Operators of urban utility tunnels want the state of cables, pipes and joints checked every day without sending people underground. They need a rail-mounted tunnel inspection robot: battery-powered, hung under one aluminium rail, with a visible and a thermal camera, gas sensing, two-way sound and a radio link.

The rail is given: a slot-8 profile lying flat, 80 mm wide and 40 mm high, with one slot in the middle of its top, one in each side and two underneath, 40 mm apart. Hangers 36 mm wide hold it by the top slot.

The tunnels are dark and damp, and they drip; they are not explosive zones. Drops must not spoil the visible picture for long. People walk there: touching one must stop the robot, and only the operator may restart it. It must not fall if a running part breaks. Without power the cameras must hold their direction, and a technician must be able to push the robot away. The battery must be exchangeable on the rail with hand tools.

We build small series in metal. Tooling for this product may cost 8,000 euros in all, and two fitters assemble it.

| Target | Value |
|---|---|
| Volume | 120 a year |
| Travel speed | 1 m/s |
| Slope; bend radius | up to 1 in 10; from 2 m |
| View | all round without unwinding; straight up to straight down |
| Turning speed of the view | 45 deg/s round, 30 deg/s up and down |
| Added equipment | 2 kg on the body, 0.5 kg at the cameras |
| Mass without rail | at most 30 kg |
| Length | at most 650 mm |
| Reach below the rail; to either side of its middle | at most 440 mm; 210 mm |
| Patrol on one charge | at least 1.5 h |
| Recharge, unattended | within 3 h |
| Build cost | at most 9,000 euros |

**Design reasoning**

**What has to be pushed along**

I assume 23 kg for the robot and add 2.5 kg of equipment: 250 N. A slope of 1 in 10 takes 25 N, and starting at 0.3 m/s² takes 8 N. Rolling resistance depends on how I get grip, so the drive comes first.

The simplest drive turns the wheels of one trolley. They carry half the weight, so at a friction of 0.3 on a wet patch they pass on 125 x 0.3 = 37.5 N. The slope, the start and 3 % rolling resistance need 40 N, so the wheels slip. A rack would not slip, but it puts money into every metre of tunnel. I choose a separate 70 mm polyurethane wheel that springs press against the rail's underside, on the land between the two slots.

The wheel sits on a rocker, 62 mm from the pivot; two springs of 140 N lift the tail 110 mm from it. That gives 2 x 140 x 110 / 62 = 497 N. The force falls by 37 N for each millimetre that the wheel rises as tyres settle and wear, to about 350 N after 4 mm. The load wheels and the drive wheel together now roll under some 1,240 N; at 3 % that is 37 N, and the total need is 70 N.

Traction acts 35 mm above the pivot, so it presses the wheel on when driving forward and eases it rearward. The worst case is rearward with worn tyres: at a friction of 0.3, 0.3 x 350 / (1 + 0.3 x 35/62) = 90 N. That is enough.

A 200 W, 3000 rpm servo gives 0.64 N m. Through a 10:1 planetary gearbox and a 1:1 toothed belt it makes 0.64 x 10 x 0.9 / 0.035 = 165 N at 1.1 m/s. The wheel overhangs its two 6002 bearings. With 250 N of traction the near one sees at most about 1.5 kN, against a static rating of about 2.8 kN. A screw through the roof pushes the rocker down: twelve turns take the wheel 2 mm off the rail, so a dead robot can be pushed with its brake closed.

**Hanging on, and getting round bends**

Hangers occupy the middle of the rail's top, so the load wheels run on the closed tracks beside the slot. Their axles leave 41 mm between their ends for the 36 mm hangers. Two trolleys stand 280 mm apart. In a 2 m bend each must turn by asin(140/2000) = 4 degrees, so each hangs the body on a 16 mm swivel pin with a bronze bush and a thrust bearing. Guide rollers on the rail's sides steer them. If a wheel breaks, a stainless hook in each side slot catches the robot after 2.6 mm; until then it touches nothing.

If a swivel pin broke, nothing else would hold the body to that trolley. So two 8 mm stainless posts stand on the upper plate beside each pin. They pass slots in the trolley's yoke, and their heads stay 1 mm above it. Each trolley carries 375 N. Even at a stiffness of 20 kN/mm, more than I estimate for the upper plate, the jolt after that 1 mm is 375 x (1 + √(1 + 2 x 20,000 / 375)) = 4,300 N. That is 2.1 kN for each post's M5 screw, which bears 6 kN.

**A box that costs no mould**

A moulded shell would look cleaner, but its tools would use up the tooling budget. I build a frame from two 8 mm aluminium 6061 plates and eight sawn posts, and close it with laser-cut 5052 panels, 2 mm thick on the sides and 4 mm below. The side panels screw into the plates' edges and the posts, the lower ones into the floor plate. Steel plates of that thickness would add about 7.5 kg and take the robot past 30 kg.

The upper plate carries trolleys and drive. At its middle the windows and the seal's rebate leave 96 mm of metal. With all 750 N taken there over the 280 mm span, the bending stress is 750 x 280 / 4 / (96 x 8² / 6) = 51 MPa, against a yield of about 240 for 6061-T6. At the catch posts' 4,300 N it would be 590 MPa if the plate took the jolt alone, so its true give and the frame's share have to be worked out.

Water comes from above and on the tyre. The panels reach 1 mm past the belly plates as a drip edge, and foam tape closes the seams. The drive wheel turns in a printed well with a drain through the side wall. Printing suits such shapes at 120 a year.

**A head that stays where it points**

I hang the head under the body's middle. At one end it would load one trolley more than the other. Two camera pods sit either side of a tilt housing and balance each other about the pan axis; the tilt axis passes near their centre of gravity.

A planetary drive would need a brake on each axis to hold without power. A single-start worm of 14 mm pitch diameter has a lead angle of 4 degrees and locks itself while the friction in its teeth is above 0.07. Both axes use the same stepper, 2:1 belt, worm and 40-tooth bronze wheel, 80:1 in all. Running torque is 0.1 x 80 x 0.38 = 3 N m. Half a kilogram at the thermal pod's face, 65 mm out, asks for 0.32 N m. At 45 deg/s the pan motor turns at 600 rpm.

Endless pan needs a slip ring, which sits in the hollow spindle. Tilt moves only 90 degrees each way, so its leads pass through the hollow tilt shaft in a loop. A small motor wipes the visible camera's window.

The pod shells are lengths of one extrusion, with the screw lugs in the section. One die serves 240 shells a year and, with two small moulds for the tyres, has to fit the tooling budget.

**Charging, and stopping for people**

Bare charging contacts would corrode here, so a potted 300 W receiver coil hangs on one side. The 24 V, 20 Ah pack lies in the rear bay. The rear panel and its bumper come off together with three screws; two posts come out, and the pack slides out astern.

Each end has a 320 mm safety edge. Edges, stop button and limit switch lie in one loop that holds two force-guided relays. Opening it cuts drive power and closes the brake, while cameras and radio stay on. Only an operator's reset closes the relays again. Magnet strips open the limit switch 160 mm before the buffers; I estimate a stop from 1 m/s at 135 mm on the level. Down 1 in 10 on worn tyres it takes 25.5 / (2 x (90 + 28 - 25)) = 0.137 m once the brake has closed. That leaves 23 ms for relays and brake to act, which is too short, so rail ends on a slope need longer strips.

**Putting it together**

The drive is built on the bench and hung in the upper plate, and the trolleys and their catch posts follow. Three boards are screwed to the floor. The head is closed once its leads are plugged in on the lid, then bolted under the floor. Pan drive, battery and computer follow, the upper plate goes on, and panels and bellies close the box. With the drive wheel released, the robot slides onto the rail's end.

**Check against the brief**

- Speed: met on paper, 1.1 m/s against 1 m/s, until the drive tyre has worn by 3 mm: 31.4 x 0.032 = 1.0 m/s. It must be changed by then. Slope: met on paper, 90 N of grip against 70 N; to be tested on a wet rail.
- Bends: the swivels suffice, with 15 degrees each way against 4. At 2 m radius the body's middle moves 4.9 mm off the rail's, so the drive tyre's edge runs over a slot. To be tested.
- View: met all round and downwards, missed upwards. The tilt axis turns 90 degrees up, but the body hides the view above about 20 degrees ahead, and everywhere straight up. Would the buyer pay for fixed cameras on the roof to look up past the rail, the visible one with its own wiper, or do without? The turning speeds of 45 and 30 deg/s are met on paper, with the motors at 600 and 400 rpm. Added equipment: met on paper for its weight, and by layout for its mounting, within limits of size. The floor plate has four M4 threads under the rear bay, at least 183 mm from the pan axis, where the head sweeps 163 mm; they are blind, so that no screw reaches the battery. What hangs there must leave the rear ultrasonic sensors' view free, and where it hangs lower than their 27 mm hood it hides part of the cameras' view astern. Four M3 threads are in the thermal pod's face, since the wiper crosses the other. Equipment as high as the pod may stand out √(89² - 43²) - 63 = 15 mm there. Anything longer strikes the neck's flange on the way up, so the computer must then stop the tilt sooner, which costs view upwards to the sides.
- Mass: met by estimate, 23 kg of 30. Length: met, 568 mm of 650.
- Reach below the rail: met, 395 mm of 440 at the worst tilt. To the side: met, 184 mm of 210 at the charging receiver, and 189 in a 2 m bend.
- Patrol: 480 Wh / 250 W = 1.9 h, or 1.5 h on 80 % of the pack; to be tested. Recharge: 20 Ah / 10 A = 2 h plus the taper and the robot's own draw; to be tested. The sending coil beside the rail isn't in the model yet and has to be designed first.
- Gas sensing, two-way sound and radio: met by layout, with two gas probes, a speaker and a microphone in the floor and two antennas on one side.
- Dripping water, and a clear picture behind the wiper: to be tested. In the dark a 1 W lamp lights the visible picture; how far it reaches has to be worked out.
- Catching a fall: the hooks are there for a broken wheel or axle, their strength to be worked out and tested; for a broken swivel pin the screws hold on paper, with 2.1 kN on one that bears 6 kN, but the upper plate isn't shown to, and the catch is to be tested too. Holding direction without power: to be tested, since grease and vibration can make a worm creep. Battery exchange: met by layout. Pushing by hand: met by layout on the level, missed on a slope. At 1 in 10 the released robot runs away, as 25 N beats 250 x 0.03 = 7.5 N of rolling resistance; it needs a hand brake that is clipped on before the wheel is released and grips the rail when let go. Its grip and its seat on the robot are to be worked out.
- Restart only by the operator: provided for in the circuit; to be tested.
- Stop on contact: missed at full speed. The edges protect up to 0.15 m/s; above that the robot relies on its camera finding the way clear, and the ultrasonic sensors see only what rises from below. The edge is also only 24 mm high. Nothing senses a touch at the camera head or added equipment below it, or at the receiver, which stands 24 mm outside its end. Each end needs a safety-rated sensor that slows the robot to 0.15 m/s before it reaches anyone, and touch strips must cover its full height, the head, the receiver and added equipment. Their room and cost are to be worked out, and so is the wiring of the head's strips, since all twelve ways of the slip ring are taken.
- Cost, tooling and the two fitters' hours at 120 a year: not costed. Sheet panels, the plain rail without a rack and the shared worm drives serve them.

One more point stays open: the travel motor swings with less than 1 mm to spare between a post and the pan motor. The fitters check those positions on every robot, but the tolerances have to be added up before release, and post or pan motor moved if they need more.

The model that follows has no people sensors, touch strips, hand brake, sending coil or roof cameras. Next:

1. Design and test the people sensors, touch strips, hand brake and sending coil, and work out the upper plate's strength and the travel motor's clearance; all of these hold up its release.
2. Get the buyer's answer, then cost the robot.

design.py (build123d, millimetres) builds the pieces and their assembly, and ends with product, the parts list, where each made piece names the folder of its shop programs. Its other words: bodies: what moves as one, the first standing still; joins: how the copies of a body hold; joints: a tree, each at 0 in the pose drawn; stops: copies that meet at the end of a range; couples: gears, screws, belts and cables; springs: their two ends; cables: drawn only; order: each copy with the way it comes from, and how far; show: about six seconds of the product at work; stands: false if it is held, hung or bolted down; mounted: what a wall, door or bench holds; yearly: how many are made in a year; spec: the ratings, loads, sizes and flows of such a product; drives: what moves each axis; tools: tool points with their payload. Part 1 of 5:

FILE: design.py
"""Rail-hung tunnel inspection robot: two trolleys, a sprung friction drive, a panelled body and a two-camera pan-tilt head."""

import math

from build123d import *


# Heights count from the belly's underside; X runs along the rail.
BELLY_HEIGHT = 176.5
PAN_POSE, TILT_POSE = -12, 15
TRAVEL = 500  # each way on this length of rail
LEAD_IN = 0.5
TIGHT, SNUG, EASY = -0.02, -0.01, 0.02  # on a bore's diameter: a press fit, a bearing's seat, a push fit
JOURNAL = 0.005  # on a shaft's diameter: k5, under a bearing's turning ring
SEAM = 0.3  # where one cut sheet ends against another

# Rail: 40 x 80 aluminium profile, slot 8
# Its top has one slot, in the middle, for the hangers' M8 slot nuts, and a closed track each side; 41 stay free between the wheels' axles
RAIL_LENGTH, RAIL_W, RAIL_H, RAIL_R, RAIL_Z = 1500, 80, 40, 3, 180
SLOT_Y, SLOT_W, SLOT_LIP, SLOT_INNER, SLOT_DEPTH, RAIL_CORE = 20, 8.2, 4.3, 20.4, 12.3, 6.8
RAIL_WEB, TRACK_T = 2.5, 3
STOP_LEG, STOP_T, STOP_W, STOP_BOLT, BUFFER_DROP, BUFFER_D, BUFFER_L = 40, 6, 70, 26, 26, 30, 30
LIMIT_LEAD, LIMIT_STRIP = 160, (180, 8, 3)  # magnet strips in the under slots open the limit switch this far before the buffers; stopping from 1 m/s takes 135

# Body: drip-proof. The panels reach down past the bellies and end in a drip edge; foam tape seals the roof's edge, the floor's edge and the upright seams.
# The drive bay has a kerb and a gasket, and the wheel a drained well of its own
BODY_L, BODY_W, BODY_H, WAIST_L, WAIST_W = 480, 220, 136, 230, 280
PANEL_T, BELLY_T, PLATE_T, BELLY_START = 2, 4, 8, 88
FLOOR_TOP, ROOF_Z = BELLY_T + PLATE_T, BODY_H - PLATE_T
FRAME_X, FRAME_Y, WAIST_X, WAIST_Y = (size / 2 - PANEL_T for size in (BODY_L, BODY_W, WAIST_L, WAIST_W))
PANEL_Z, DRIP_EDGE = (BODY_H + BELLY_T) / 2, 1
PANEL_ENDS = (-DRIP_EDGE - PANEL_Z, BODY_H - SEAM - PANEL_Z)
EDGE_ROW = (BODY_H - BELLY_T - PLATE_T) / 2
POST, POST_H, POST_ROW, POST_OFFSET = 20, ROOF_Z - FLOOR_TOP, 52, 5
CORNER_POST, WAIST_POST = (FRAME_X - POST / 2, FRAME_Y - POST / 2), (WAIST_X - POST / 2, FRAME_Y + POST / 2)
SIDE_SCREW_X, WALL_SCREW_X = 169, 92
END_ROW = 36  # an end panel's lower screws lie above its bumper, so that the two come off together
BELLY_SCREWS = [(99, 0), (231, 0), *[(x, s * y) for x, y in ((101, 130), (158, 102), (218, 101), (231, 73)) for s in (-1, 1)]]
FLOOR_WINDOWS = [(106, 222, 12, 55), (130, 213, 69, 94)]
BUTTON_X, BUTTON_Y, BUTTON_D = 200, 82, 16
HOOD_BACK, HOOD_L, HOOD_W, HOOD_H, HOOD_LIP, HOOD_WALL = 188, 34, 116, 27, 4, 2.5
HOOD_SCREW_X, HOOD_SCREW_Y, SONAR_Y, SONAR_D = 200, 20, 42, 18
WEEP_D, WEEP_X = 3, 6  # each of a hood's three cells drains
COVER_L, COVER_H, COVER_T, COVER_GAP, COVER_POST = 176, 20, 1.5, 0.5, (70, 115)
COVER_TOP = BODY_H + COVER_H + COVER_T
SEAL_W, SEAL_H, SEAL_REBATE, SEAL_GAP = 2, 1.5, 1.4, 1  # foam tape, and the width and the height that it is squeezed to
WELL_WINDOW, BELT_WINDOW = (-40, 40, -26, 56), (-26, 44, -121, -20)  # wheel and pulleys slide off their shafts in place
KERB, KERB_WALL = (-85, 85, -128, 64), 4
FOAM_T, FOAM_GAP = 3, 2  # gaskets and pads of foam are squeezed by a third
GUARD_H, GUARD_WALL, GUARD_ROOM, GUARD_SCREWS = 17.5, 2, (-40, 40, -94, 56), [(s * 48, y) for y in (-86, 42) for s in (-1, 1)]
TAG_X, TAG_SCREW_Y, LIMIT_X, LIMIT_SCREW_X, LIMIT_LEAD_Y, READER = -65, 20, 65, 9, 16, (30, 52, 12)
ANTENNA_X, WALL_HOLE_D, VENT_AT, GLAND_AT = 150, 12.2, (50, 110), (-170, 80)  # the second antenna, the vent beside and above the drain, and the gland

# Bumpers
BUMPER_L, BUMPER_H, BUMPER_DEPTH, BUMPER_Z, CARRIER_DEPTH, CARRIER_WALL = 320, 24, 40, 14, 13, 2
EDGE_CAP_L = 12
SUPPORT_T, SUPPORT_Y = 4, 45  # the supports back the carrier out to the corner posts
NUT_ROOM_D, NUT_ROOM_DEPTH = 12, 3  # in the floor's ends, for the bumpers' nuts
BUMPER_LEAD, LEAD_HOLE_D, GROMMET_D = (15, 3), 8, 6  # the edge's lead passes the carrier and a grommet in the end panel
EDGE_LEAD_D, EDGE_CHANNEL_W, EDGE_CHANNEL_X = 2, 4, 11.5  # it comes from one end cap, along a channel in the edge's foot

# Wireless charging receiver
CHARGER_L, CHARGER_H, CHARGER_T, CHARGER_Z, CHARGER_NOTCH = 172, 180, 15, 66, (19, 22)
BACK_T, BACK_H, COIL_Z, COIL_D, COIL_BORE, COIL_T = 4, 148, 72, 132, 40, 9
POTTING, COIL_LEAD_D = 2, 6  # the coil and the root of its lead are cast in
BRACKET_W, BRACKET_WALL, TOP_BRACKET_H, CHARGER_SCREW_X, CHARGER_ROWS = 25, 2, 40, 72, (17, 120)

# Trolleys: heights count from the rail's underside
TROLLEY_X = 140
YOKE_W, YOKE_L, YOKE_BOTTOM, YOKE_TOP, THRUST_Z, CUP_D = 42, 106, -40, -10, -26.5, 32
SWIVEL_BUSH, SWIVEL_SEAT, SWIVEL_HEAD, SWIVEL_FLATS = (16, 22, 16, 28, 3), 18, 26, 22
THRUST_BORE, THRUST_D, THRUST_H, THRUST_BALL = 15, 28, 9, 4.762  # bearing 51102
CLAMP_T, CASTLE_H, CASTLE_SLOT, SPLIT_PIN_D = 2.5, 9, 5, 2.5  # washer ISO 7093, nut DIN 979
ARM_W, ARM_T, ARM_TOP, ARM_SCREW_ROWS, ARM_DOWEL_Z = 24, 15, 70, (-34, -16), -25
ROLLER_D, ROLLER_H, ROLLER_X, ROLLER_Z, FORK_GAP, LUG_R, LUG_BOTTOM, LUG_TOP = 32, 12, 38, 29, 13, 12, 3, 43
ROLLER_PLAY = 0.3
ROLLER_Y = (RAIL_W + ROLLER_D) / 2 + ROLLER_PLAY
WHEEL_D, WHEEL_W, WHEEL_HUB_D, WHEEL_Y, AXLE_COLLAR, AXLE_SPIGOT = 40, 14, 31, 23.5, 14, 8
WHEEL_BEARING, WHEEL_LIP = (10, 22, 6), 19  # bearing 6900
RIM_GROOVE, RIM_GROOVE_DEPTH = 2, 1  # the hubs' rims are grooved, knurled and primed for their tyres
AXLE_Z = RAIL_H + WHEEL_D / 2
HOOK_T, HOOK_REACH, HOOK_SCREW_X = 3, 35, 6
CATCH_Y, CATCH_D, CATCH_HEAD, CATCH_DROP, CATCH_SLOT = 26.5, 8, (14, 4), 1, (10, 14)  # the slots let the trolley turn 15 degrees each way round its posts

# Travel drive
DRIVE_D, DRIVE_W, DRIVE_HUB_D, DRIVE_BORE, KEY_W, KEY_L = 70, 30, 58, 14, 5, 20
DRIVE_Z = RAIL_Z - DRIVE_D / 2
HUB_BOSS_D, HUB_BOSS_L, V_RING_W = 32, 5, 6  # V-ring V-32A
SEAL_PLATE_T = 0.5  # its lip runs on bright rolled stainless sheet
ROCKER_Y, ROCKER_T, ROCKER_WEB, ROCKER_LIP, PIVOT_X, PIVOT_D = 27, 36, 10, 2, 62, 8
PIVOT_PLAY, PIVOT_GROOVE, PIVOT_GROOVE_D = 0.04, 4.15, 7
KEEPER_CIRCLE, KEEPER_T = 39, 0.8  # large washers hold the bearings' outer rings in
ROCKER_BACK = ROCKER_Y + ROCKER_T
BLOCK_L, BLOCK_T, BLOCK_H, BLOCK_SCREW, BLOCK_DOWEL = 36, 12, 18, 12, 6.5
BLOCK_YS = (-ROCKER_Y + 2.1 + BLOCK_T / 2, -ROCKER_BACK - 2.1 - BLOCK_T / 2)
TAIL_END, TAIL_TOP, TAIL_BOTTOM, SPRING_X, SPRING_YS = -76, -27, -39, -48, (-35.5, -54.5)  # the wheel can rise 4.4 as the tyres settle and wear
SPRING_WIRE, SPRING_D, SPRING_COILS, SPRING_FREE, ROCKER_GIVE = 2.2, 18, 10, 62, 4
SPRING_SETTING = 60  # from the main plate down to each washer, set by its lock nut within 0.3; the sleeves stay loose: they guide the springs and stop the rocker's drop
SPRING_FITTED = DRIVE_Z + TAIL_BOTTOM - (ROOF_Z - SPRING_SETTING)
RELEASE_AT, RELEASE_L, PLUG_D = (-68, -54), 25, 12  # twelve turns of this screw take the wheel 2 off the rail, to hang the robot or to push it by hand
BELT_SLOT, JACK_X = 4, 40  # a jack screw drives the gearbox down its slots to tension the belt
WELL_R, WELL_WALL, WELL_DROP, WELL_END, WELL_EAR = 37, 2, 2, 52, (45, 16)
DRAIN_D, DRAIN_Z, DRAIN_FALL, DRAIN_SOCKET = 10, 111, 4, 8  # the pipe falls by 4 degrees
SERVO, SERVO_PILOT, SERVO_CIRCLE, GEARBOX_RATIO = 60, 50, 70, 10
GEARBOX_L, SERVO_L, BRAKE_L, ENCODER_L = 63, 77, 25, 15
HTD = dict(pitch=5, width=15, back=1.168, land=0.572, tooth=((0.58, 1.942), (1.069, 1.608), (1.436, 0.969), (1.8, 0)), groove=(2.16, 3.25, 3.05, 1.48), flange=1.5, face=17, hub=8)
DRIVE_TEETH, DRIVE_BELT_TEETH, DRIVE_PULLEY_Y = 24, 60, -ROCKER_BACK - 29
DRIVE_CENTRES = (DRIVE_BELT_TEETH - DRIVE_TEETH) * HTD["pitch"] / 2
SERVO_X = 59  # the motor swings clear between the pan stepper and the waist post
SERVO_Z = -math.sqrt(DRIVE_CENTRES**2 - SERVO_X**2)

# Worm drive of pan and tilt: the worm lies along X, the wheel's axis along Y below it
MODULE, WORM_TEETH, WORM_PITCH_D, WORM_L, WORM_FACE, BACKLASH = 1, 40, 14, 20, 8, 0.03  # under 0.1 degree, set by shifting the bracket
WORM_LEAD = math.pi * MODULE
WORM_CENTRES = (WORM_PITCH_D + MODULE * WORM_TEETH) / 2
WORM_WHEEL_D = 43  # its throat wraps the worm, so they touch along a line: 190 MPa at 3 N m and 270 at 6, where the bronze bears 425
WORM_HUB_D, WORM_HUB_END, WORM_SET_Z = 30, 16, 10
HOME_Y = 11  # the home switch passes 1 clear of the worm's thread
WORM_GUARD_R, WORM_GUARD_WALL, WORM_GUARD_YS, WORM_GUARD_EAR, WORM_GUARD_SCREW = 23, 1.6, (-7, 6.4), 3, (-10.5, -8.5)  # it keeps the head's leads out of the teeth
FRONT_CHEEK, REAR_CHEEK, CHEEK_FOOT, WORM_FOOT, WEB_SIDE, WEB_Z = (12, 19), (-22, -16), -8.5, 14, 15, (10, 18)
WORM_SCREW_XS, WORM_DOWEL_X, WORM_SCREW_Z, KEEPER_AT = (-9, 13), -18, 14, [(-8.5, 8.5), (11, -5)]
STEPPER, STEPPER_L, STEPPER_HOLES, STEPPER_PILOT = 42.3, 34, 31, 22  # NEMA 17
STEPPER_SLOT = 2  # the motor slides to tension its belt
GT2 = dict(pitch=2, width=6, back=0.376, land=0.254, tooth=((0.216, 0.706), (0.481, 0.471), (0.68, 0)), groove=(0.75, 1.3, 1.12, 0.5), flange=1, face=7, hub=6)
WORM_PULLEY_TEETH, STEPPER_TEETH, WORM_BELT_TEETH, STEPPER_CENTRES, STEPPER_Z, WORM_PULLEY_X = 32, 16, 64, 39.673, 6, 19.5
STEPPER_Y = math.sqrt(STEPPER_CENTRES**2 - STEPPER_Z**2)
HOLLOW_D, HOLLOW_BORE, FLAT_DEPTH = 20, 12, 1
HOLLOW_SEAT, TILT_JOURNAL = HOLLOW_D + 0.02, HOLLOW_D + 0.01  # F7 in the hubs; k6 between the tilt shaft's circlips

# Head
BASE_L, BASE_W, BASE_R, BAND_TOP, BAND_BOTTOM, BAND_T, BAND_WALL, STRIP_ROOM = 120, 90, 10, -13.5, -26, 12, 4, 2
FLANGE_SCREW = (48, 32)
BASE_PILOT, HEAD_BOLT, STRIP_LEAD_X = 60, (48, 19), 48
NECK, NECK_R, NECK_BOTTOM, FLANGE_T, FLANGE_INSET, NECK_BOSS = 78, 6, -56, 5, 2, 52
SLIDE, SLIDE_T, SLIDE_SCREWS, SLIDE_SLOT = (-35, 35, 31, 58), 5, [(-28, 50), (28, 50)], (0.5, 3.5)  # the pan worm slides into mesh, and back to let the head out
PAN_SEAL_Z, PAN_BEARING_ZS, PAN_WHEEL_Z = -52, (-43, -19), FLOOR_TOP + SLIDE_T + WORM_FOOT
PAN_PRELOAD = 0.1  # the nut clamps the inner rings on a spacer this much shorter than the outer one, matched to its bearings for 100 N on the balls
SPINDLE_FLANGE, SPINDLE_FLANGE_T, SPINDLE_CIRCLE, SPINDLE_PILOT, SPINDLE_TOP = 58, 5, 46, 30, PAN_WHEEL_Z + WORM_HUB_END + 1
RING_POSTS, RING_POST_H, RING_SCREW_X, RING_ROTOR_D = [(-20, -30), (20, -30)], 40, 11, 8
TILT_Z, HOUSING_TOP, HOUSING_BOTTOM, HOUSING_W, HOUSING_FRONT, HOUSING_BACK, SHOULDER, CHIN_R = -120, 62, -41, 104, 40, -37, 14, 10
ROOM_W, ROOM_TOP, ROOM_BOTTOM, ROOM_FRONT, ROOM_R, TILT_BEARING_Y = 76, 56, -36, 36, 8.5, 39.5
LID_T, LID_SCREWS = 3, [(s * 45, z) for s in (-1, 1) for z in (-33, 6, 44)]
LID_GASKET_T, LID_REBATE_W, LID_REBATE_DEPTH = 2, 3.5, 1.4  # the lid seats on metal and squeezes soft sponge by 30 %
LID_VENT_AT, SWITCH_AT, SWITCH_SIZE, SWITCH_HOLES = (21, 30), (-19, 31), 26, [(-10, 10), (10, -10)]
TILT_RANGE, OVERTRAVEL, STOP_PIN_R, STOP_PIN_D, STOP_GROOVE = 90, 3, 20.5, 4, 5

# Pods: sizes count from the tube's centre line
POD_Y, POD_RISE, POD_W, POD_H, POD_R, POD_WALL, POD_FRONT, POD_BACK = 91, 4, 72, 78, 8, 3, 63, -75
POD_RIM, FACE_T, POD_SCREW, POD_LUG = 1.3, 5, (29.5, 32.5), 4.2
GASKET_T, GASKET_GAP = 1, 0.8
POD_HUB_D, POD_HUB_T, POD_HUB_PILOT, POD_HUB_CIRCLE, POD_HUB_LIP, CROSS_SCREW_Z = 48, 11, 26, 36, 2, 5
POD_HUB_Y = POD_Y - POD_W / 2 + POD_WALL
SHAFT_END = POD_HUB_Y + POD_HUB_T - POD_HUB_LIP
SHIELD_T, SHIELD_L, SHIELD_X, SHIELD_EDGE, SHIELD_GAP, SHIELD_SCREW = 2, 154, -9, -21, 3, 45
SHIELD_SCREW_XS = [SHIELD_X - SHIELD_SCREW, SHIELD_X + SHIELD_SCREW]
LENS_Z, WINDOW_D, WINDOW_T, THERMAL_D, THERMAL_BEZEL = 7, 40, 2, 26, 36
FACE_MOUNTS, FACE_BOSS = [(s * 25, z) for s in (-1, 1) for z in (-14, 20)], (8, 3)  # M3 threads for added equipment, blind in bosses behind the thermal face
LAMPS = dict(spot=(14, -25, 12), infrared=(-11, -25, 5), daylight=(29, 22, 6))
WIPER_AT, WIPER_L, WIPER_W, WIPER_LIFT, WIPER_SWEEP, WIPER_SCREW = (-25, 21), 55, 6, 2.5, 100, 4.5
PARK_REACH, PARK_D, PARK_L, PARK_MAGNET_D = 32, 4, 12, 3  # a Hall switch under the parked arm sees the arm's magnet
CAMERA_W, CAMERA_H, CAMERA_BACK, CAMERA_SCREW_XS = 36, 46, -4, (8, SHIELD_SCREW_XS[1])  # the tray's front hole clears the sunshield's screw too
SEAT_W, SEAT_H, SEAT_WALL, SEAT_ENDS, SEAT_SCREWS = 40, 20, 3, (-8, 44), [(x, s * 11) for x in (-2, 34) for s in (-1, 1)]  # the camera's tray is a box section on the shell's floor

# Inside the body
BATTERY_X, BATTERY, STRAP_XS, STRAP_W, STRAP_T, STRAP_SCREW = -164, (120, 170, 95), (-192, -132), 36, 1.5, (11, 99)
BATTERY_PAD, BATTERY_STOP = (30, 50), (64.5, 80)  # four posts hold the pack lengthwise; without the rear two it slides out under its straps
DECK_X, DECK, TRAY_T, DAMPERS, DAMPER_H = 172, (120, 140), 2, [(x, y) for x in (135, 205) for y in (-62, 62)], 15
COMPUTER, COMPUTER_Y, RADIO, RADIO_Y, UNIT_SCREW_X = (104, 72, 40), -18, (90, 30, 60), 39, 25
DRIVER, DRIVER_AT = (80, 34, 80), (-50, 113)
CHARGE_UNIT, CHARGE_UNIT_AT, CHARGE_UNIT_PITCH = (34, 64, 28), (73, -102), 26
BOARD_T, BOARD_LIFT = 1.6, 8
POWER_BOARD, POWER_HOLES, POWER_BOARD_AT = (70, 96), (62, 88), (-55, -87)
AXIS_BOARD, AXIS_HOLES, PAN_BOARD_AT, HEAD_BOARD_Z, HEAD_BOARD_LIFT = (62, 44), (54, 36), (-71, 64), -11, 3
SAFETY_BOARD, SAFETY_HOLES, SAFETY_BOARD_AT = (106, 34), (98, 26), (37, -51.5)
POWER_PLUGS = dict(battery=(-24, 32), servo=(-5, 38), charger=(35, 5), safety=(28, -12), sonars=(20, -10), computer=(12, -10), radio=(4, -10), switch=(-4, -10),
                   head=(-12, -10), pan=(-20, -10), probes=(-28, -10), logic=(-29.5, -28))
SAFETY_PLUGS = dict(power=(-35, -13), computer=(-16.5, -13), stop=(-3, -13), driver=(-37, 13), rear_edge=(-25, 13), limit=(-14, 13), front_edge=(-3, 13))
AXIS_PLUGS = dict(supply=(-9, 22), stepper=(16, 13), home=(15, -18), aux=(-8, -18), lamp=(-27, -6), left=(27, 0), right=(-27, 6))
MIC_AT = (35, 112)

# Under the floor
SPEAKER_AT, SPEAKER_D, SPEAKER_RIM, SPEAKER_DROP, SPEAKER_HOLE, SPEAKER_CIRCLE = (20, -108), 44, 50, 17, 11, 25
PROBES = [(50, 66), (76, 66)]
BODY_MOUNTS = [(x, s * 64) for x in (172, 210) for s in (-1, 1)]  # M4 threads for added equipment, at the rear and outside the head's sweep; blind, as the battery lies above

# ISO metric coarse threads and their screws
PITCH = {1.6: 0.35, 2: 0.4, 3: 0.5, 4: 0.7, 5: 0.8, 6: 1, 8: 1.25, 10: 1.5, 12: 1.75}
CLEARANCE = {1.6: 1.8, 3: 3.4, 4: 4.5, 5: 5.5, 6: 6.6, 8: 9}
HEX_KEY = {1.6: 1.5, 3: 2.5, 4: 3, 5: 4, 6: 5}
SMALL_KEY = {3: 2, 4: 2.5, 5: 3, 6: 4}
CAP_HEAD = {1.6: 3, 3: 5.5, 4: 7, 5: 8.5, 6: 10}
CLINCH = {3: (4.2, 6.3, 1.5), 5: (6.4, 8.7, 2)}

UP, DOWN, AHEAD, ASTERN, FAR, NEAR = (0, 0, 1), (0, 0, -1), (1, 0, 0), (-1, 0, 0), (0, 1, 0), (0, -1, 0)
SIDES = (-1, 1)
STANDING, HANGING = (Align.CENTER, Align.CENTER, Align.MIN), (Align.CENTER, Align.CENTER, Align.MAX)


# ---------------------------------------------------------------- features

def facing(way, *points):
    """Places on a face whose outward normal is way: the mouths of holes, or the seats of screws."""
    return [Plane(origin=point, z_dir=way).location for point in points]


def at_height(z, points):
    return [(x, y, z) for x, y in points]


def corners(x, y):
    return [(a * x, b * y) for a in SIDES for b in SIDES]


def on_circle(d, count=4, first=45):
    return [(d / 2 * math.cos(a), d / 2 * math.sin(a)) for a in (math.radians(first + k * 360 / count) for k in range(count))]


def around(centre, points):
    return [(centre[0] + x, centre[1] + y) for x, y in points]


def disc(d, z0, z1, mode=Mode.ADD):
    with Locations((0, 0, z0)):
        Cylinder(d / 2, z1 - z0, align=STANDING, mode=mode)


def block(x0, x1, y0, y1, z0, z1, mode=Mode.ADD):
    with Locations((x0, y0, z0)):
        Box(x1 - x0, y1 - y0, z1 - z0, align=Align.MIN, mode=mode)


def area(x0, x1, y0, y1, radius=0, mode=Mode.ADD):
    with Locations(((x0 + x1) / 2, (y0 + y1) / 2)):
        if radius:
            RectangleRounded(abs(x1 - x0), abs(y1 - y0), radius, mode=mode)
        else:
            Rectangle(abs(x1 - x0), abs(y1 - y0), mode=mode)


def holes(d, points):
    with Locations(*points):
        Circle(d / 2, mode=Mode.SUBTRACT)


def slots(points, width, travel, rotation=90, mode=Mode.ADD):
    with Locations(*points):
        SlotCenterToCenter(travel, width, rotation=rotation, mode=mode)


def drilled(mouths, d, depth):
    with Locations(*mouths):
        disc(d, -depth, 0, Mode.SUBTRACT)


def funnel(mouths, wide, narrow):
    """A 90 degree countersink."""
    with Locations(*mouths):
        Cone(narrow / 2, wide / 2, (wide - narrow) / 2, align=HANGING, mode=Mode.SUBTRACT)


def seat(mouths, d, depth):
    """A bore for a bearing, bush, pin or spigot, with its lead-in."""
    drilled(mouths, d, depth)
    funnel(mouths, d + 2 * LEAD_IN, d)


def tapped(mouths, m, depth):
    """A blind thread; its core is drilled three pitches deeper."""
    drilled(mouths, m, depth)
    drilled(mouths, m - PITCH[m], depth + 3 * PITCH[m])


def countersunk(mouths, m, depth):
    """A hole for an ISO 10642 screw."""
    drilled(mouths, CLEARANCE[m], depth)
    funnel(mouths, 2.24 * m, CLEARANCE[m])


def nearest(shapes, point):
    return shapes.sort_by_distance(point)[0]


def half_section(*points):
    """The outline of a turned piece from (diameter, z) or (diameter, z, chamfer)."""
    with BuildSketch(Plane.XZ) as section:
        Polygon(*[(p[0] / 2, p[1]) for p in points], align=None)
        for d, z, size in [p for p in points if len(p) == 3]:
            chamfer(nearest(section.vertices(), (d / 2, z, 0)), size)
    return section.sketch


def bent_section(plane, t, radius, *points):
    """The section of a bent sheet from the corners of its middle line."""
    with BuildSketch(plane) as section:
        with BuildLine():
            FilletPolyline(*points, radius=radius + t / 2)
        trace(line_width=t)
    return section.sketch.clean()


# ---------------------------------------------------------------- rail

def rail_section():
    top, side = RAIL_H / 2, RAIL_W / 2
    slot = [(SLOT_W / 2, 0), (SLOT_W / 2, -SLOT_LIP), (SLOT_INNER / 2, -SLOT_LIP), (SLOT_INNER / 2, -7.5), (5.4, -SLOT_DEPTH)]
    web = top - SLOT_DEPTH
    void = [(7.3, RAIL_WEB - top), (7.3, -11.5), (14, -4.8), (14, web - RAIL_WEB)]
    under_track = [(12.7, top - TRACK_T), (12.7, 11.5), (8.9, web), (25.4, web), (30.2, 12.5), (30.2, top - TRACK_T)]
    with BuildSketch(Plane.YZ) as section:
        RectangleRounded(RAIL_W, RAIL_H, RAIL_R)
        with Locations(Pos(0, top), *[Pos(s * SLOT_Y, -top) * Rot(0, 0, 180) for s in SIDES], *[Pos(s * side, 0) * Rot(0, 0, -90 * s) for s in SIDES]):
            Polygon(*reversed(slot), *[(-u, v) for u, v in slot], align=None, mode=Mode.SUBTRACT)
        Polygon(*void, *[(-y, z) for y, z in reversed(void)], align=None, mode=Mode.SUBTRACT)
        for s in SIDES:
            Polygon(*[(s * y, z) for y, z in under_track[::s]], align=None, mode=Mode.SUBTRACT)
        holes(RAIL_CORE, [(s * SLOT_Y, 0) for s in SIDES])
        with Locations(*corners(side - 5, top - 5)):
            RectangleRounded(5, 5, 1, mode=Mode.SUBTRACT)
    return section.sketch


def make_rail():
    with BuildPart() as rail:
        extrude(rail_section(), amount=RAIL_LENGTH / 2, both=True)
    return rail.part


def make_end_stop():
    with BuildPart() as stop:
        with BuildSketch():
            area(0, STOP_LEG, 0, STOP_T)
            area(0, STOP_T, 0, STOP_LEG)
        extrude(amount=STOP_W / 2, both=True)
        drilled(facing(NEAR, *[(STOP_BOLT, 0, s * SLOT_Y) for s in SIDES]), CLEARANCE[6], STOP_T)
        drilled(facing(ASTERN, (0, BUFFER_DROP, 0)), CLEARANCE[8], STOP_T)
    return stop.part


# ---------------------------------------------------------------- trolleys

def make_trolley_yoke():
    with BuildPart() as yoke:
        with BuildSketch(Plane.XY.offset(YOKE_BOTTOM)) as plan:
            Rectangle(YOKE_W, YOKE_L)
            chamfer(plan.vertices(), (YOKE_W - ARM_W) / 2)
            slots([(0, s * CATCH_Y) for s in SIDES], *CATCH_SLOT, 0, Mode.SUBTRACT)
        extrude(amount=YOKE_TOP - YOKE_BOTTOM)
        seat(facing(UP, (0, 0, YOKE_TOP)), CUP_D, YOKE_TOP - THRUST_Z - 4)
        seat(facing(UP, (0, 0, THRUST_Z + 4)), THRUST_D, 4)
        seat(facing(DOWN, (0, 0, YOKE_BOTTOM)), SWIVEL_BUSH[1], THRUST_Z - YOKE_BOTTOM)
        for s in SIDES:
            tapped(facing((0, s, 0), *[(0, s * YOKE_L / 2, z) for z in ARM_SCREW_ROWS]), 5, 12)
            seat(facing((0, s, 0), (0, s * YOKE_L / 2, ARM_DOWEL_Z)), 4 + TIGHT, 8)
    return yoke.part


def make_trolley_arm():
    inner, outer, reach = YOKE_L / 2, YOKE_L / 2 + ARM_T, ROLLER_X + LUG_R
    with BuildPart() as arm:
        with BuildSketch(Plane.XY.offset(YOKE_BOTTOM)) as plan:
            area(-ROLLER_X, ROLLER_X, inner, outer)
            with Locations(*[(s * ROLLER_X, ROLLER_Y) for s in SIDES]):
                Circle(LUG_R)
            fillet(plan.vertices().filter_by_position(Axis.Y, inner - 0.1, inner + 0.1), 6.5)
        extrude(amount=ARM_TOP - YOKE_BOTTOM)
        with BuildSketch(Plane.XZ) as cross:
            area(-ARM_W / 2, ARM_W / 2, YOKE_BOTTOM, ARM_TOP)
            area(-reach - 1, reach + 1, LUG_BOTTOM, LUG_TOP)
            fillet(cross.vertices().filter_by_position(Axis.X, -ARM_W, ARM_W), 4.5)
            for s in SIDES:
                area(s * (ROLLER_X - ROLLER_D / 2 - 3), s * 2 * reach, ROLLER_Z - FORK_GAP / 2, ROLLER_Z + FORK_GAP / 2, 4.5, Mode.SUBTRACT)
        extrude(amount=-outer, mode=Mode.INTERSECT)
        seat(facing(NEAR, (0, inner, AXLE_Z)), 10, AXLE_SPIGOT + 0.5)
        drilled(facing(NEAR, *[(0, inner, z) for z in (AXLE_Z, *ARM_SCREW_ROWS)]), CLEARANCE[5], ARM_T)
        seat(facing(NEAR, (0, inner, ARM_DOWEL_Z)), 4 + EASY, ARM_T)
        tapped(facing(NEAR, *[(s * HOOK_SCREW_X, inner, 0) for s in SIDES]), 4, 8.5)
        drilled(facing(DOWN, *[(s * ROLLER_X, ROLLER_Y, LUG_BOTTOM) for s in SIDES]), 6.2, ROLLER_Z - LUG_BOTTOM)
        drilled(facing(UP, *[(s * ROLLER_X, ROLLER_Y, LUG_TOP) for s in SIDES]), 6, LUG_TOP - ROLLER_Z)  # M6
    return arm.part


def make_anti_drop_hook():
    back = YOKE_L / 2 - HOOK_T / 2
    with BuildPart() as hook:
        extrude(bent_section(Plane.YZ, HOOK_T, HOOK_T, (back, -8), (back, RAIL_H / 2), (HOOK_REACH, RAIL_H / 2)), amount=ARM_W / 2, both=True)
        drilled(facing(FAR, *[(s * HOOK_SCREW_X, YOKE_L / 2, 0) for s in SIDES]), CLEARANCE[4], HOOK_T)
    return hook.part


THRUST_UP = RAIL_Z + THRUST_Z - ROOF_Z
SWIVEL_SHOULDER = THRUST_UP + THRUST_H  # the castle nut clamps its washer on this, and leaves the yoke 0.5 of end play
SPLIT_PIN_UP = SWIVEL_SHOULDER + CLAMP_T + CASTLE_SLOT + 1.5


def make_swivel_pin():
    tight, running, located = SWIVEL_SEAT + 0.03, SWIVEL_BUSH[0] - 0.05, THRUST_BORE - 0.02
    top = SPLIT_PIN_UP + 3.5
    with BuildPart() as pin:
        revolve(half_section((0, -4), (SWIVEL_HEAD, -4, LEAD_IN), (SWIVEL_HEAD, 0), (tight, 0), (tight, PLATE_T), (running, PLATE_T + 1), (running, THRUST_UP - 1),
                             (located, THRUST_UP - 0.5), (located, SWIVEL_SHOULDER, LEAD_IN), (10, SWIVEL_SHOULDER), (10, top, 0.7), (0, top)), Axis.Z)  # M10 x 1 at the top
        with Locations(*[(s * (SWIVEL_FLATS + 4) / 2, 0, 0) for s in SIDES]):
            Box(4, SWIVEL_HEAD, 4, align=HANGING, mode=Mode.SUBTRACT)
        drilled(facing(FAR, (0, 5, SPLIT_PIN_UP)), SPLIT_PIN_D, 10)
    return pin.part


CATCHES = [(end * TROLLEY_X, s * CATCH_Y) for end in (1, -1) for s in SIDES]
CATCH_L = RAIL_Z + YOKE_TOP + CATCH_DROP - BODY_H


def make_catch_post():
    """It stands on the main plate and passes the yoke's slot; its head hangs the body on the yoke if the swivel pin breaks."""
    with BuildPart() as post:
        disc(CATCH_D, 0, CATCH_L)
        hexagon(CATCH_HEAD[0], CATCH_L, CATCH_L + CATCH_HEAD[1])
        tapped(facing(DOWN, (0, 0, 0)), 5, 10)
    return post.part


AXLE_SHOULDER = 2 * WHEEL_BEARING[2]
AXLE_L = YOKE_L / 2 - WHEEL_Y + AXLE_SPIGOT


def make_wheel_axle():
    face = AXLE_L - AXLE_SPIGOT
    with BuildPart() as axle:
        revolve(half_section((0, -3), (10, -3, LEAD_IN), (10, -1.1), (9.6, -1.1), (9.6, 0), (10, 0), (10, AXLE_SHOULDER), (AXLE_COLLAR, AXLE_SHOULDER), (AXLE_COLLAR, face),
                             (9.98, face), (9.98, AXLE_L, LEAD_IN), (0, AXLE_L)), Axis.Z)  # groove DIN 471
        tapped(facing(UP, (0, 0, AXLE_L)), 5, 11.5)
    return axle.part


def rim_grooves(width):
    return [(z - RIM_GROOVE / 2, z + RIM_GROOVE / 2) for z in (width / 4, 3 * width / 4)]


def rim(d, width):
    """The corners of the face between a hub and its tyre."""
    root = d - 2 * RIM_GROOVE_DEPTH
    return [(d, 0), *[p for z0, z1 in rim_grooves(width) for p in ((d, z0), (root, z0), (root, z1), (d, z1))], (d, width)]


def make_wheel_hub():
    bore = WHEEL_BEARING[1] + SNUG
    with BuildPart() as hub:
        revolve(half_section((bore, 0, LEAD_IN), *rim(WHEEL_HUB_D, WHEEL_W), (WHEEL_LIP, WHEEL_W), (WHEEL_LIP, AXLE_SHOULDER), (bore, AXLE_SHOULDER)), Axis.Z)
    return hub.part


def tyre(inside, d, width):
    with BuildPart() as tread:
        revolve(half_section((d, 0, 1), (d, width, 1), *reversed(inside)), Axis.Z)
    return tread.part


def make_wheel_tyre():
    return tyre(rim(WHEEL_HUB_D, WHEEL_W), WHEEL_D, WHEEL_W)


# ---------------------------------------------------------------- travel drive

GEARBOX_HOLES = around((SERVO_X, SERVO_Z), on_circle(SERVO_CIRCLE))


def make_rocker():
    half, top, bar = SERVO / 2 + 2, 9, -24
    foot = SERVO_Z - half - BELT_SLOT / 2
    outline = [(TAIL_END, TAIL_BOTTOM), (10, TAIL_BOTTOM), (SERVO_X - half, -50), (SERVO_X - half, foot), (SERVO_X + half, foot), (SERVO_X + half, SERVO_Z + half),
               (PIVOT_X + 10, -22), (PIVOT_X + 10, top), (24, top), (12, 20), (-20, 20), (-20, TAIL_TOP), (TAIL_END, TAIL_TOP)]
    with BuildPart() as rocker:
        with BuildSketch(Plane.XZ.offset(ROCKER_Y)) as side:
            Polygon(*outline, align=None)
            fillet(nearest(side.vertices(), (-20, 20, 0)), 18)
            fillet([nearest(side.vertices(), p) for p in outline if p[0] != TAIL_END and p != (-20, 20)], 6.5)
            area(26, 50, bar, 1, 6.5, Mode.SUBTRACT)
            slots([(SERVO_X, SERVO_Z)], SERVO_PILOT + 0.2, BELT_SLOT, mode=Mode.SUBTRACT)
            slots(GEARBOX_HOLES, CLEARANCE[5], BELT_SLOT, mode=Mode.SUBTRACT)
        extrude(amount=ROCKER_T)
        with BuildSketch(Plane.XZ.offset(ROCKER_Y)):  # room for the gearbox
            area(SERVO_X - half - 2, SERVO_X + SERVO, SERVO_Z - SERVO, SERVO_Z + half + 2, 6.5)
        extrude(amount=ROCKER_T - ROCKER_WEB, mode=Mode.SUBTRACT)
        seat(facing(FAR, (0, -ROCKER_Y, 0)), 32 + SNUG, ROCKER_T - ROCKER_LIP)  # two bearings 6002
        drilled(facing(FAR, (0, -ROCKER_Y, 0)), 28, ROCKER_T)
        tapped(DRIVE_KEEPERS, 3, 7)
        seat(facing(FAR, (PIVOT_X, -ROCKER_Y, 0)), 12, ROCKER_T)
        funnel(facing(NEAR, (PIVOT_X, -ROCKER_BACK, 0)), 12 + 2 * LEAD_IN, 12)
        drilled(facing(UP, *[(SPRING_X, y, TAIL_TOP) for y in SPRING_YS]), 11, TAIL_TOP - TAIL_BOTTOM)
        drilled(facing(UP, (JACK_X, JACK_Y, top)), 6, top)  # for the key
        drilled(facing(UP, (JACK_X, JACK_Y, bar)), 5, bar - SERVO_Z - half)  # M5
    return rocker.part


JACK_Y = ROCKER_WEB - ROCKER_BACK + 6
DRIVE_KEEPERS = facing(FAR, *[(x, -ROCKER_Y, z) for x, z in on_circle(KEEPER_CIRCLE, 2)])
GEARBOX_SCREWS = facing(NEAR, *[(x, -ROCKER_BACK, z) for x, z in GEARBOX_HOLES])


def make_pivot_block():
    with BuildPart() as support:
        with BuildSketch(Plane.XZ) as side:
            area(-BLOCK_L / 2, BLOCK_L / 2, 0, BLOCK_H)
            chamfer(side.vertices().group_by(Axis.Y)[-1], 1)
        extrude(amount=BLOCK_T / 2, both=True)
        for s in SIDES:
            seat(facing((0, s, 0), (0, s * BLOCK_T / 2, DRIVE_Z - BODY_H)), PIVOT_D, BLOCK_T)
        mouths = facing(UP, *[(s * BLOCK_SCREW, 0, BLOCK_H) for s in SIDES])
        drilled(mouths, 8, 5)
        drilled(mouths, CLEARANCE[4], BLOCK_H)
        drilled(facing(UP, (0, 0, BLOCK_H)), 4, BLOCK_H / 2)  # M4
        seat(facing(DOWN, *[(s * BLOCK_DOWEL, 0, 0) for s in SIDES]), 3 + TIGHT, 6)
    return support.part


PIVOT_HALF = (BLOCK_YS[0] - BLOCK_YS[1] + BLOCK_T) / 2
PIVOT_GROOVES = [(z - PIVOT_GROOVE / 2, z + PIVOT_GROOVE / 2) for z in (BLOCK_T / 2 - PIVOT_HALF, PIVOT_HALF - BLOCK_T / 2)]


def make_pivot_pin():
    """It is pushed in by hand, and each block's set screw bears in a groove."""
    d = PIVOT_D - PIVOT_PLAY
    grooves = [p for z0, z1 in PIVOT_GROOVES for p in ((d, z0), (PIVOT_GROOVE_D, z0), (PIVOT_GROOVE_D, z1), (d, z1))]
    with BuildPart() as pin:
        revolve(half_section((0, -PIVOT_HALF), (d, -PIVOT_HALF, LEAD_IN), *grooves, (d, PIVOT_HALF, LEAD_IN), (0, PIVOT_HALF)), Axis.Z)
    return pin.part


SHAFT_CLIP, HUB_SEAT = -ROCKER_BACK + ROCKER_LIP, -DRIVE_W / 2 - HUB_BOSS_L
SHAFT_KEYS = (0, DRIVE_PULLEY_Y + KEY_L / 2 + 2)


def make_drive_shaft():
    nose, fit, journal = DRIVE_W / 2 - 1, DRIVE_BORE - 0.02, 15 + JOURNAL
    with BuildPart() as shaft:
        revolve(half_section((0, DRIVE_PULLEY_Y), (fit, DRIVE_PULLEY_Y, LEAD_IN), (fit, -ROCKER_BACK - 1), (journal, -ROCKER_BACK - 1, 0.3), (journal, SHAFT_CLIP - 1.1), (14.3, SHAFT_CLIP - 1.1),
                             (14.3, SHAFT_CLIP), (journal, SHAFT_CLIP), (journal, -ROCKER_Y), (19, -ROCKER_Y), (19, HUB_SEAT), (fit, HUB_SEAT), (fit, nose, LEAD_IN), (0, nose)), Axis.Z)
        with BuildSketch(Plane.YZ.offset(DRIVE_BORE / 2 - 3)):  # keyways DIN 6885
            with Locations(*[(0, z) for z in SHAFT_KEYS]):
                SlotOverall(KEY_L, KEY_W, rotation=90)
        extrude(amount=KEY_W, mode=Mode.SUBTRACT)
        tapped(facing(UP, (0, 0, nose)), 5, 11)
    return shaft.part


SPACER_L = ROCKER_T - ROCKER_LIP - 18


def tube(bore, d, length):
    with BuildPart() as sleeve:
        Cylinder(d / 2, length, align=STANDING)
        Cylinder(bore / 2, length, align=STANDING, mode=Mode.SUBTRACT)
    return sleeve.part


def make_drive_spacer():
    return tube(28, 31.8, SPACER_L)


HUB_KEYWAY = DRIVE_BORE / 2 + 2.3  # DIN 6885


def make_drive_hub():
    with BuildPart() as hub:
        revolve(half_section((DRIVE_BORE, -HUB_BOSS_L, LEAD_IN), (HUB_BOSS_D, -HUB_BOSS_L, LEAD_IN), (HUB_BOSS_D, 0), *rim(DRIVE_HUB_D, DRIVE_W), (DRIVE_BORE, DRIVE_W, LEAD_IN)), Axis.Z)
        block(0, HUB_KEYWAY, -KEY_W / 2, KEY_W / 2, -HUB_BOSS_L, DRIVE_W, Mode.SUBTRACT)
    return hub.part


def make_drive_tyre():
    return tyre(rim(DRIVE_HUB_D, DRIVE_W), DRIVE_D, DRIVE_W)


def make_preload_spring():
    return tube(SPRING_D - 2 * SPRING_WIRE, SPRING_D, SPRING_FITTED)


GUARD_CEILING = COVER_TOP + GUARD_H - GUARD_WALL
WELL_START = -DRIVE_W / 2 - V_RING_W - SEAL_PLATE_T
WELL_EARS = [(s * WELL_EAR[0], WELL_EAR[1]) for s in SIDES]
DRAIN_ENDS = (WELL_END + WELL_WALL, WAIST_W / 2 + 6)
DRAIN_AXIS = Pos(0, DRAIN_ENDS[0], DRAIN_Z - DRIVE_Z) * Rot(-90 - DRAIN_FALL, 0, 0)
DRAIN_OUT_Z = DRAIN_Z - (WAIST_Y + PANEL_T / 2 - DRAIN_ENDS[0]) * math.tan(math.radians(DRAIN_FALL))


def well_section(y, r):
    flat, top = r * math.tan(math.radians(22.5)), GUARD_CEILING - FOAM_GAP - DRIVE_Z
    half = [(flat, -WELL_DROP - r), (r, -WELL_DROP - flat), (r, top)]
    with BuildSketch(Plane.XZ.offset(-y)) as section:
        Polygon(*half, *[(-x, z) for x, z in reversed(half)], align=None)
    return section.sketch


def shaft_slot():
    """The shaft rises and falls in it, behind the V-ring."""
    with BuildSketch(Plane.XZ.offset(-WELL_START)) as slot:
        slots([(0, 1)], 22, 6.5)
    return slot.sketch


def make_wheel_well():
    """A trough round the drive wheel: what the tyre brings in from the rail leaves by the drain."""
    inside, roof, drain, outer = WELL_END - WELL_START, ROOF_Z - DRIVE_Z, DRAIN_Z - DRIVE_Z, WELL_R + WELL_WALL
    with BuildPart() as well:
        extrude(well_section(WELL_END + WELL_WALL, outer), amount=inside + 2 * WELL_WALL)
        block(-WELL_EAR[0] - 6, WELL_EAR[0] + 6, WELL_EAR[1] - 6, WELL_EAR[1] + 6, roof - 8, roof)
        block(-8, 8, DRAIN_ENDS[0], DRAIN_ENDS[0] + DRAIN_SOCKET, -WELL_DROP - outer, drain + 8)
        extrude(well_section(WELL_END, WELL_R), amount=inside, mode=Mode.SUBTRACT)
        extrude(shaft_slot(), amount=WELL_WALL, mode=Mode.SUBTRACT)
        drilled(facing(FAR, (0, DRAIN_ENDS[0], 0)), PLUG_D, WELL_WALL)  # for the key of the wheel's screw
        with Locations(DRAIN_AXIS):
            disc(DRAIN_D + 0.2, 0, DRAIN_SOCKET + 1, Mode.SUBTRACT)
            disc(DRAIN_D - 2, -WELL_WALL - 1, 0, Mode.SUBTRACT)
        drilled(facing(UP, *at_height(roof, WELL_EARS)), 4, 6)
    return well.part


def make_seal_plate():
    """The V-ring's counterface: the well's sides locate it, and it is bonded all over."""
    with BuildPart() as plate:
        extrude(well_section(WELL_START, WELL_R - SEAM), amount=-SEAL_PLATE_T)
        extrude(shaft_slot(), amount=-SEAL_PLATE_T, mode=Mode.SUBTRACT)
    return plate.part


def make_drain_pipe():
    return tube(DRAIN_D - 2, DRAIN_D, DRAIN_ENDS[1] - DRAIN_ENDS[0])


def ring_frame(x0, x1, y0, y1, radius, width, height):
    with BuildPart() as ring:
        with BuildSketch():
            area(x0, x1, y0, y1, radius)
            area(x0 + width, x1 - width, y0 + width, y1 - width, max(radius - width, 1), Mode.SUBTRACT)
        extrude(amount=height)
    return ring.part


def make_well_gasket():
    x, y0, y1 = WELL_R + WELL_WALL + 0.7, WELL_START - WELL_WALL - 0.7, WELL_END + WELL_WALL + 0.7
    return ring_frame(-x, x, y0, y1, 3, WELL_WALL + 2, FOAM_T)


def make_kerb():
    return ring_frame(*KERB, 10, KERB_WALL, COVER_H - FOAM_GAP)


def make_kerb_gasket():
    return ring_frame(*KERB, 10, KERB_WALL, FOAM_T)


# ---------------------------------------------------------------- frame and panels

POSTS = corners(*CORNER_POST) + corners(*WAIST_POST)
STRAP_SCREWS = [p for x in STRAP_XS for p in around((x, 0), corners(*STRAP_SCREW))]
BATTERY_STOPS = around((BATTERY_X, 0), corners(*BATTERY_STOP))
POWER_POSTS = around(POWER_BOARD_AT, corners(POWER_HOLES[0] / 2, POWER_HOLES[1] / 2))
PAN_BOARD_POSTS = around(PAN_BOARD_AT, corners(AXIS_HOLES[1] / 2, AXIS_HOLES[0] / 2))
SAFETY_POSTS = around(SAFETY_BOARD_AT, corners(SAFETY_HOLES[0] / 2, SAFETY_HOLES[1] / 2))
BOARD_POSTS = POWER_POSTS + PAN_BOARD_POSTS + SAFETY_POSTS
DRIVER_SCREWS = around(DRIVER_AT, [(s * UNIT_SCREW_X, 0) for s in SIDES])
CHARGE_UNIT_SCREWS = around(CHARGE_UNIT_AT, [(0, k * CHARGE_UNIT_PITCH) for k in (-1, 0, 1)])
BLOCK_SCREWS, BLOCK_DOWELS = ([(PIVOT_X + s * x, y) for y in BLOCK_YS for s in SIDES] for x in (BLOCK_SCREW, BLOCK_DOWEL))
READER_LEADS = [(TAG_X, 0), (LIMIT_X, LIMIT_LEAD_Y)]


def frame_outline(inset=0):
    with BuildSketch() as outline:
        Rectangle(2 * (FRAME_X - inset), 2 * (FRAME_Y - inset))
        Rectangle(2 * (WAIST_X - inset), 2 * (WAIST_Y - inset))
        fillet([nearest(outline.vertices(), p) for p in corners(WAIST_X - inset, FRAME_Y - inset)], 2 * PANEL_T + inset)
    return outline.sketch


def seal_rebate(z, height):
    with BuildSketch(Plane.XY.offset(z)) as rim:
        add(frame_outline(-1))
        add(frame_outline(SEAL_REBATE), mode=Mode.SUBTRACT)
    extrude(rim.sketch, amount=height, mode=Mode.SUBTRACT)


def edge_threads():
    """The threads in a plate's long edges that the panels are screwed to."""
    for s in SIDES:
        tapped(facing((0, s, 0), *[(a * x, s * y, PLATE_T / 2) for a in SIDES for x, y in ((SIDE_SCREW_X, FRAME_Y), (WALL_SCREW_X, WAIST_Y))]), 3, 7)


def make_floor():
    with BuildPart() as floor:
        with BuildSketch():
            add(frame_outline())
            for a, b in corners(1, 1):
                for x0, x1, y0, y1 in FLOOR_WINDOWS:
                    area(a * x0, a * x1, b * y0, b * y1, 6, Mode.SUBTRACT)
            for b in SIDES:
                area(-FLOOR_WINDOWS[0][0] - 10, -BELLY_START - 2, b * 14, b * 30, 6, Mode.SUBTRACT)  # the rear sensors' leads rise here
            holes(40.5, [SPEAKER_AT])
            holes(12, PROBES)  # M12 x 1.5
            holes(10, [MIC_AT])
            holes(6, [(STRIP_LEAD_X, 0)])
            holes(CLEARANCE[4], DRIVER_SCREWS)
            holes(CLEARANCE[3], CHARGE_UNIT_SCREWS)
            holes(3, [*[(s * x, y) for s in SIDES for x, y in BELLY_SCREWS], *BOARD_POSTS, *RING_POSTS])
            holes(4, [*STRAP_SCREWS, *BATTERY_STOPS, *DAMPERS, *SLIDE_SCREWS])
            holes(CLEARANCE[6], corners(*HEAD_BOLT))
        extrude(amount=PLATE_T)
        seal_rebate(0, SEAL_GAP)  # panel and belly both press on its tape
        drilled(facing(UP, *at_height(PLATE_T, corners(FRAME_X, SUPPORT_Y))), NUT_ROOM_D, NUT_ROOM_DEPTH)
        seat(facing(DOWN, (0, 0, 0)), BASE_PILOT, PLATE_T)
        tapped(facing(DOWN, *[(-x, y, 0) for x, y in BODY_MOUNTS]), 4, 5)
        countersunk(facing(DOWN, *at_height(0, POSTS)), 5, PLATE_T)
        edge_threads()
    return floor.part


SEAL_UP = PLATE_T - SEAM - SEAL_H

def make_main_plate():
    with BuildPart() as plate:
        with BuildSketch():
            add(frame_outline())
            for window in (WELL_WINDOW, BELT_WINDOW):
                area(*window, 4, Mode.SUBTRACT)
            area(0, PIVOT_X + 13, -ROCKER_BACK - 2.5, -ROCKER_Y + 2.5, 2, Mode.SUBTRACT)
            holes(12, [GLAND_AT])  # M12 x 1.5
            holes(9, READER_LEADS)
            holes(8, [RELEASE_AT])  # M8
            holes(6, [(SPRING_X, y) for y in SPRING_YS])  # M6
            holes(4, [*BLOCK_SCREWS, *corners(*COVER_POST)])
            holes(CLEARANCE[3], WELL_EARS)
        extrude(amount=PLATE_T)
        seal_rebate(SEAL_UP, PLATE_T)
        seat(facing(DOWN, *[(s * TROLLEY_X, 0, 0) for s in SIDES]), SWIVEL_SEAT, PLATE_T)
        countersunk(facing(DOWN, *at_height(0, CATCHES)), 5, PLATE_T)
        seat(facing(UP, *at_height(PLATE_T, BLOCK_DOWELS)), 3 + EASY, PLATE_T)
        countersunk(facing(UP, *at_height(PLATE_T, POSTS)), 5, PLATE_T)
        edge_threads()
        for s in SIDES:
            tapped(facing((s, 0, 0), (s * FRAME_X, 0, PLATE_T / 2)), 3, 7)
    return plate.part


def make_post():
    with BuildPart() as post:
        Box(POST, POST, POST_H)
        for s in SIDES:
            tapped(facing((0, 0, s), (0, 0, s * POST_H / 2)), 5, 10)
        tapped(facing(NEAR, *[(POST_OFFSET, -POST / 2, s * POST_ROW) for s in SIDES]), 3, 7)
        tapped(facing(AHEAD, *[(POST / 2, 0, s * END_ROW) for s in SIDES]), 3, 7)  # it fits any corner, one way up or the other
    return post.part


SIDE_SCREWS = [seat_ for s in SIDES for seat_ in (*facing(NEAR, (SIDE_SCREW_X, -BODY_W / 2, s * EDGE_ROW), (CORNER_POST[0] + POST_OFFSET, -BODY_W / 2, s * POST_ROW)),
                                                  *facing(AHEAD, (WAIST_L / 2, -WAIST_POST[1] - POST_OFFSET, s * POST_ROW)))]


def side_panel(antenna, mirrored):
    """Its two upright edges press into the tape on the end panel and the wall."""
    x, y = WAIST_X + PANEL_T / 2, -FRAME_Y - PANEL_T / 2
    with BuildPart() as panel:
        extrude(bent_section(Plane.XY.offset(PANEL_ENDS[0]), PANEL_T, PANEL_T, (FRAME_X - SEAL_GAP, y), (x, y), (x, SEAL_GAP - WAIST_Y)), amount=PANEL_ENDS[1] - PANEL_ENDS[0], dir=UP)
        drilled(SIDE_SCREWS, CLEARANCE[3], PANEL_T)
        if antenna:
            drilled(facing(NEAR, (ANTENNA_X, -BODY_W / 2, 0)), CLEARANCE[6], PANEL_T)
        if mirrored:
            mirror(about=Plane.YZ, mode=Mode.REPLACE)
    return panel.part


def make_side_panel():
    return side_panel(antenna=False, mirrored=False)


def make_rear_side_panel():
    return side_panel(antenna=False, mirrored=True)


def make_antenna_panel():
    return side_panel(antenna=True, mirrored=True)


def make_rear_antenna_panel():
    return side_panel(antenna=True, mirrored=False)


END_SCREWS = [(0, EDGE_ROW), *[(s * CORNER_POST[1], -END_ROW) for s in SIDES]]
BUMPER_SCREWS = [(s * SUPPORT_Y, BUMPER_Z - PANEL_Z) for s in SIDES]
GROMMET_AT = (BUMPER_LEAD[0], BUMPER_Z + BUMPER_LEAD[1] - PANEL_Z)


def make_end_panel():
    with BuildPart() as panel:
        with BuildSketch():
            area(-BODY_W / 2, BODY_W / 2, *PANEL_ENDS)
            holes(CLEARANCE[3], END_SCREWS)
            holes(CLINCH[5][0], BUMPER_SCREWS)
            holes(GROMMET_D, [GROMMET_AT])
        extrude(amount=PANEL_T)
    return panel.part


WALL_SCREWS = corners(WALL_SCREW_X, EDGE_ROW)
CHARGER_SCREWS = [(s * CHARGER_SCREW_X, z) for z in CHARGER_ROWS for s in SIDES]


def centre_wall(charger):
    with BuildPart() as wall:
        with BuildSketch():
            area(-WAIST_L / 2, WAIST_L / 2, *PANEL_ENDS)
            holes(CLEARANCE[3], WALL_SCREWS)
            holes(WALL_HOLE_D, around((0, -PANEL_Z), [(0, COIL_Z) if charger else VENT_AT]))
            if charger:
                holes(CLEARANCE[4], around((0, -PANEL_Z), CHARGER_SCREWS))
            else:
                holes(DRAIN_D + 4, [(0, DRAIN_OUT_Z - PANEL_Z)])
        extrude(amount=PANEL_T)
    return wall.part


def make_charger_wall():
    return centre_wall(charger=True)


def make_vent_wall():
    return centre_wall(charger=False)
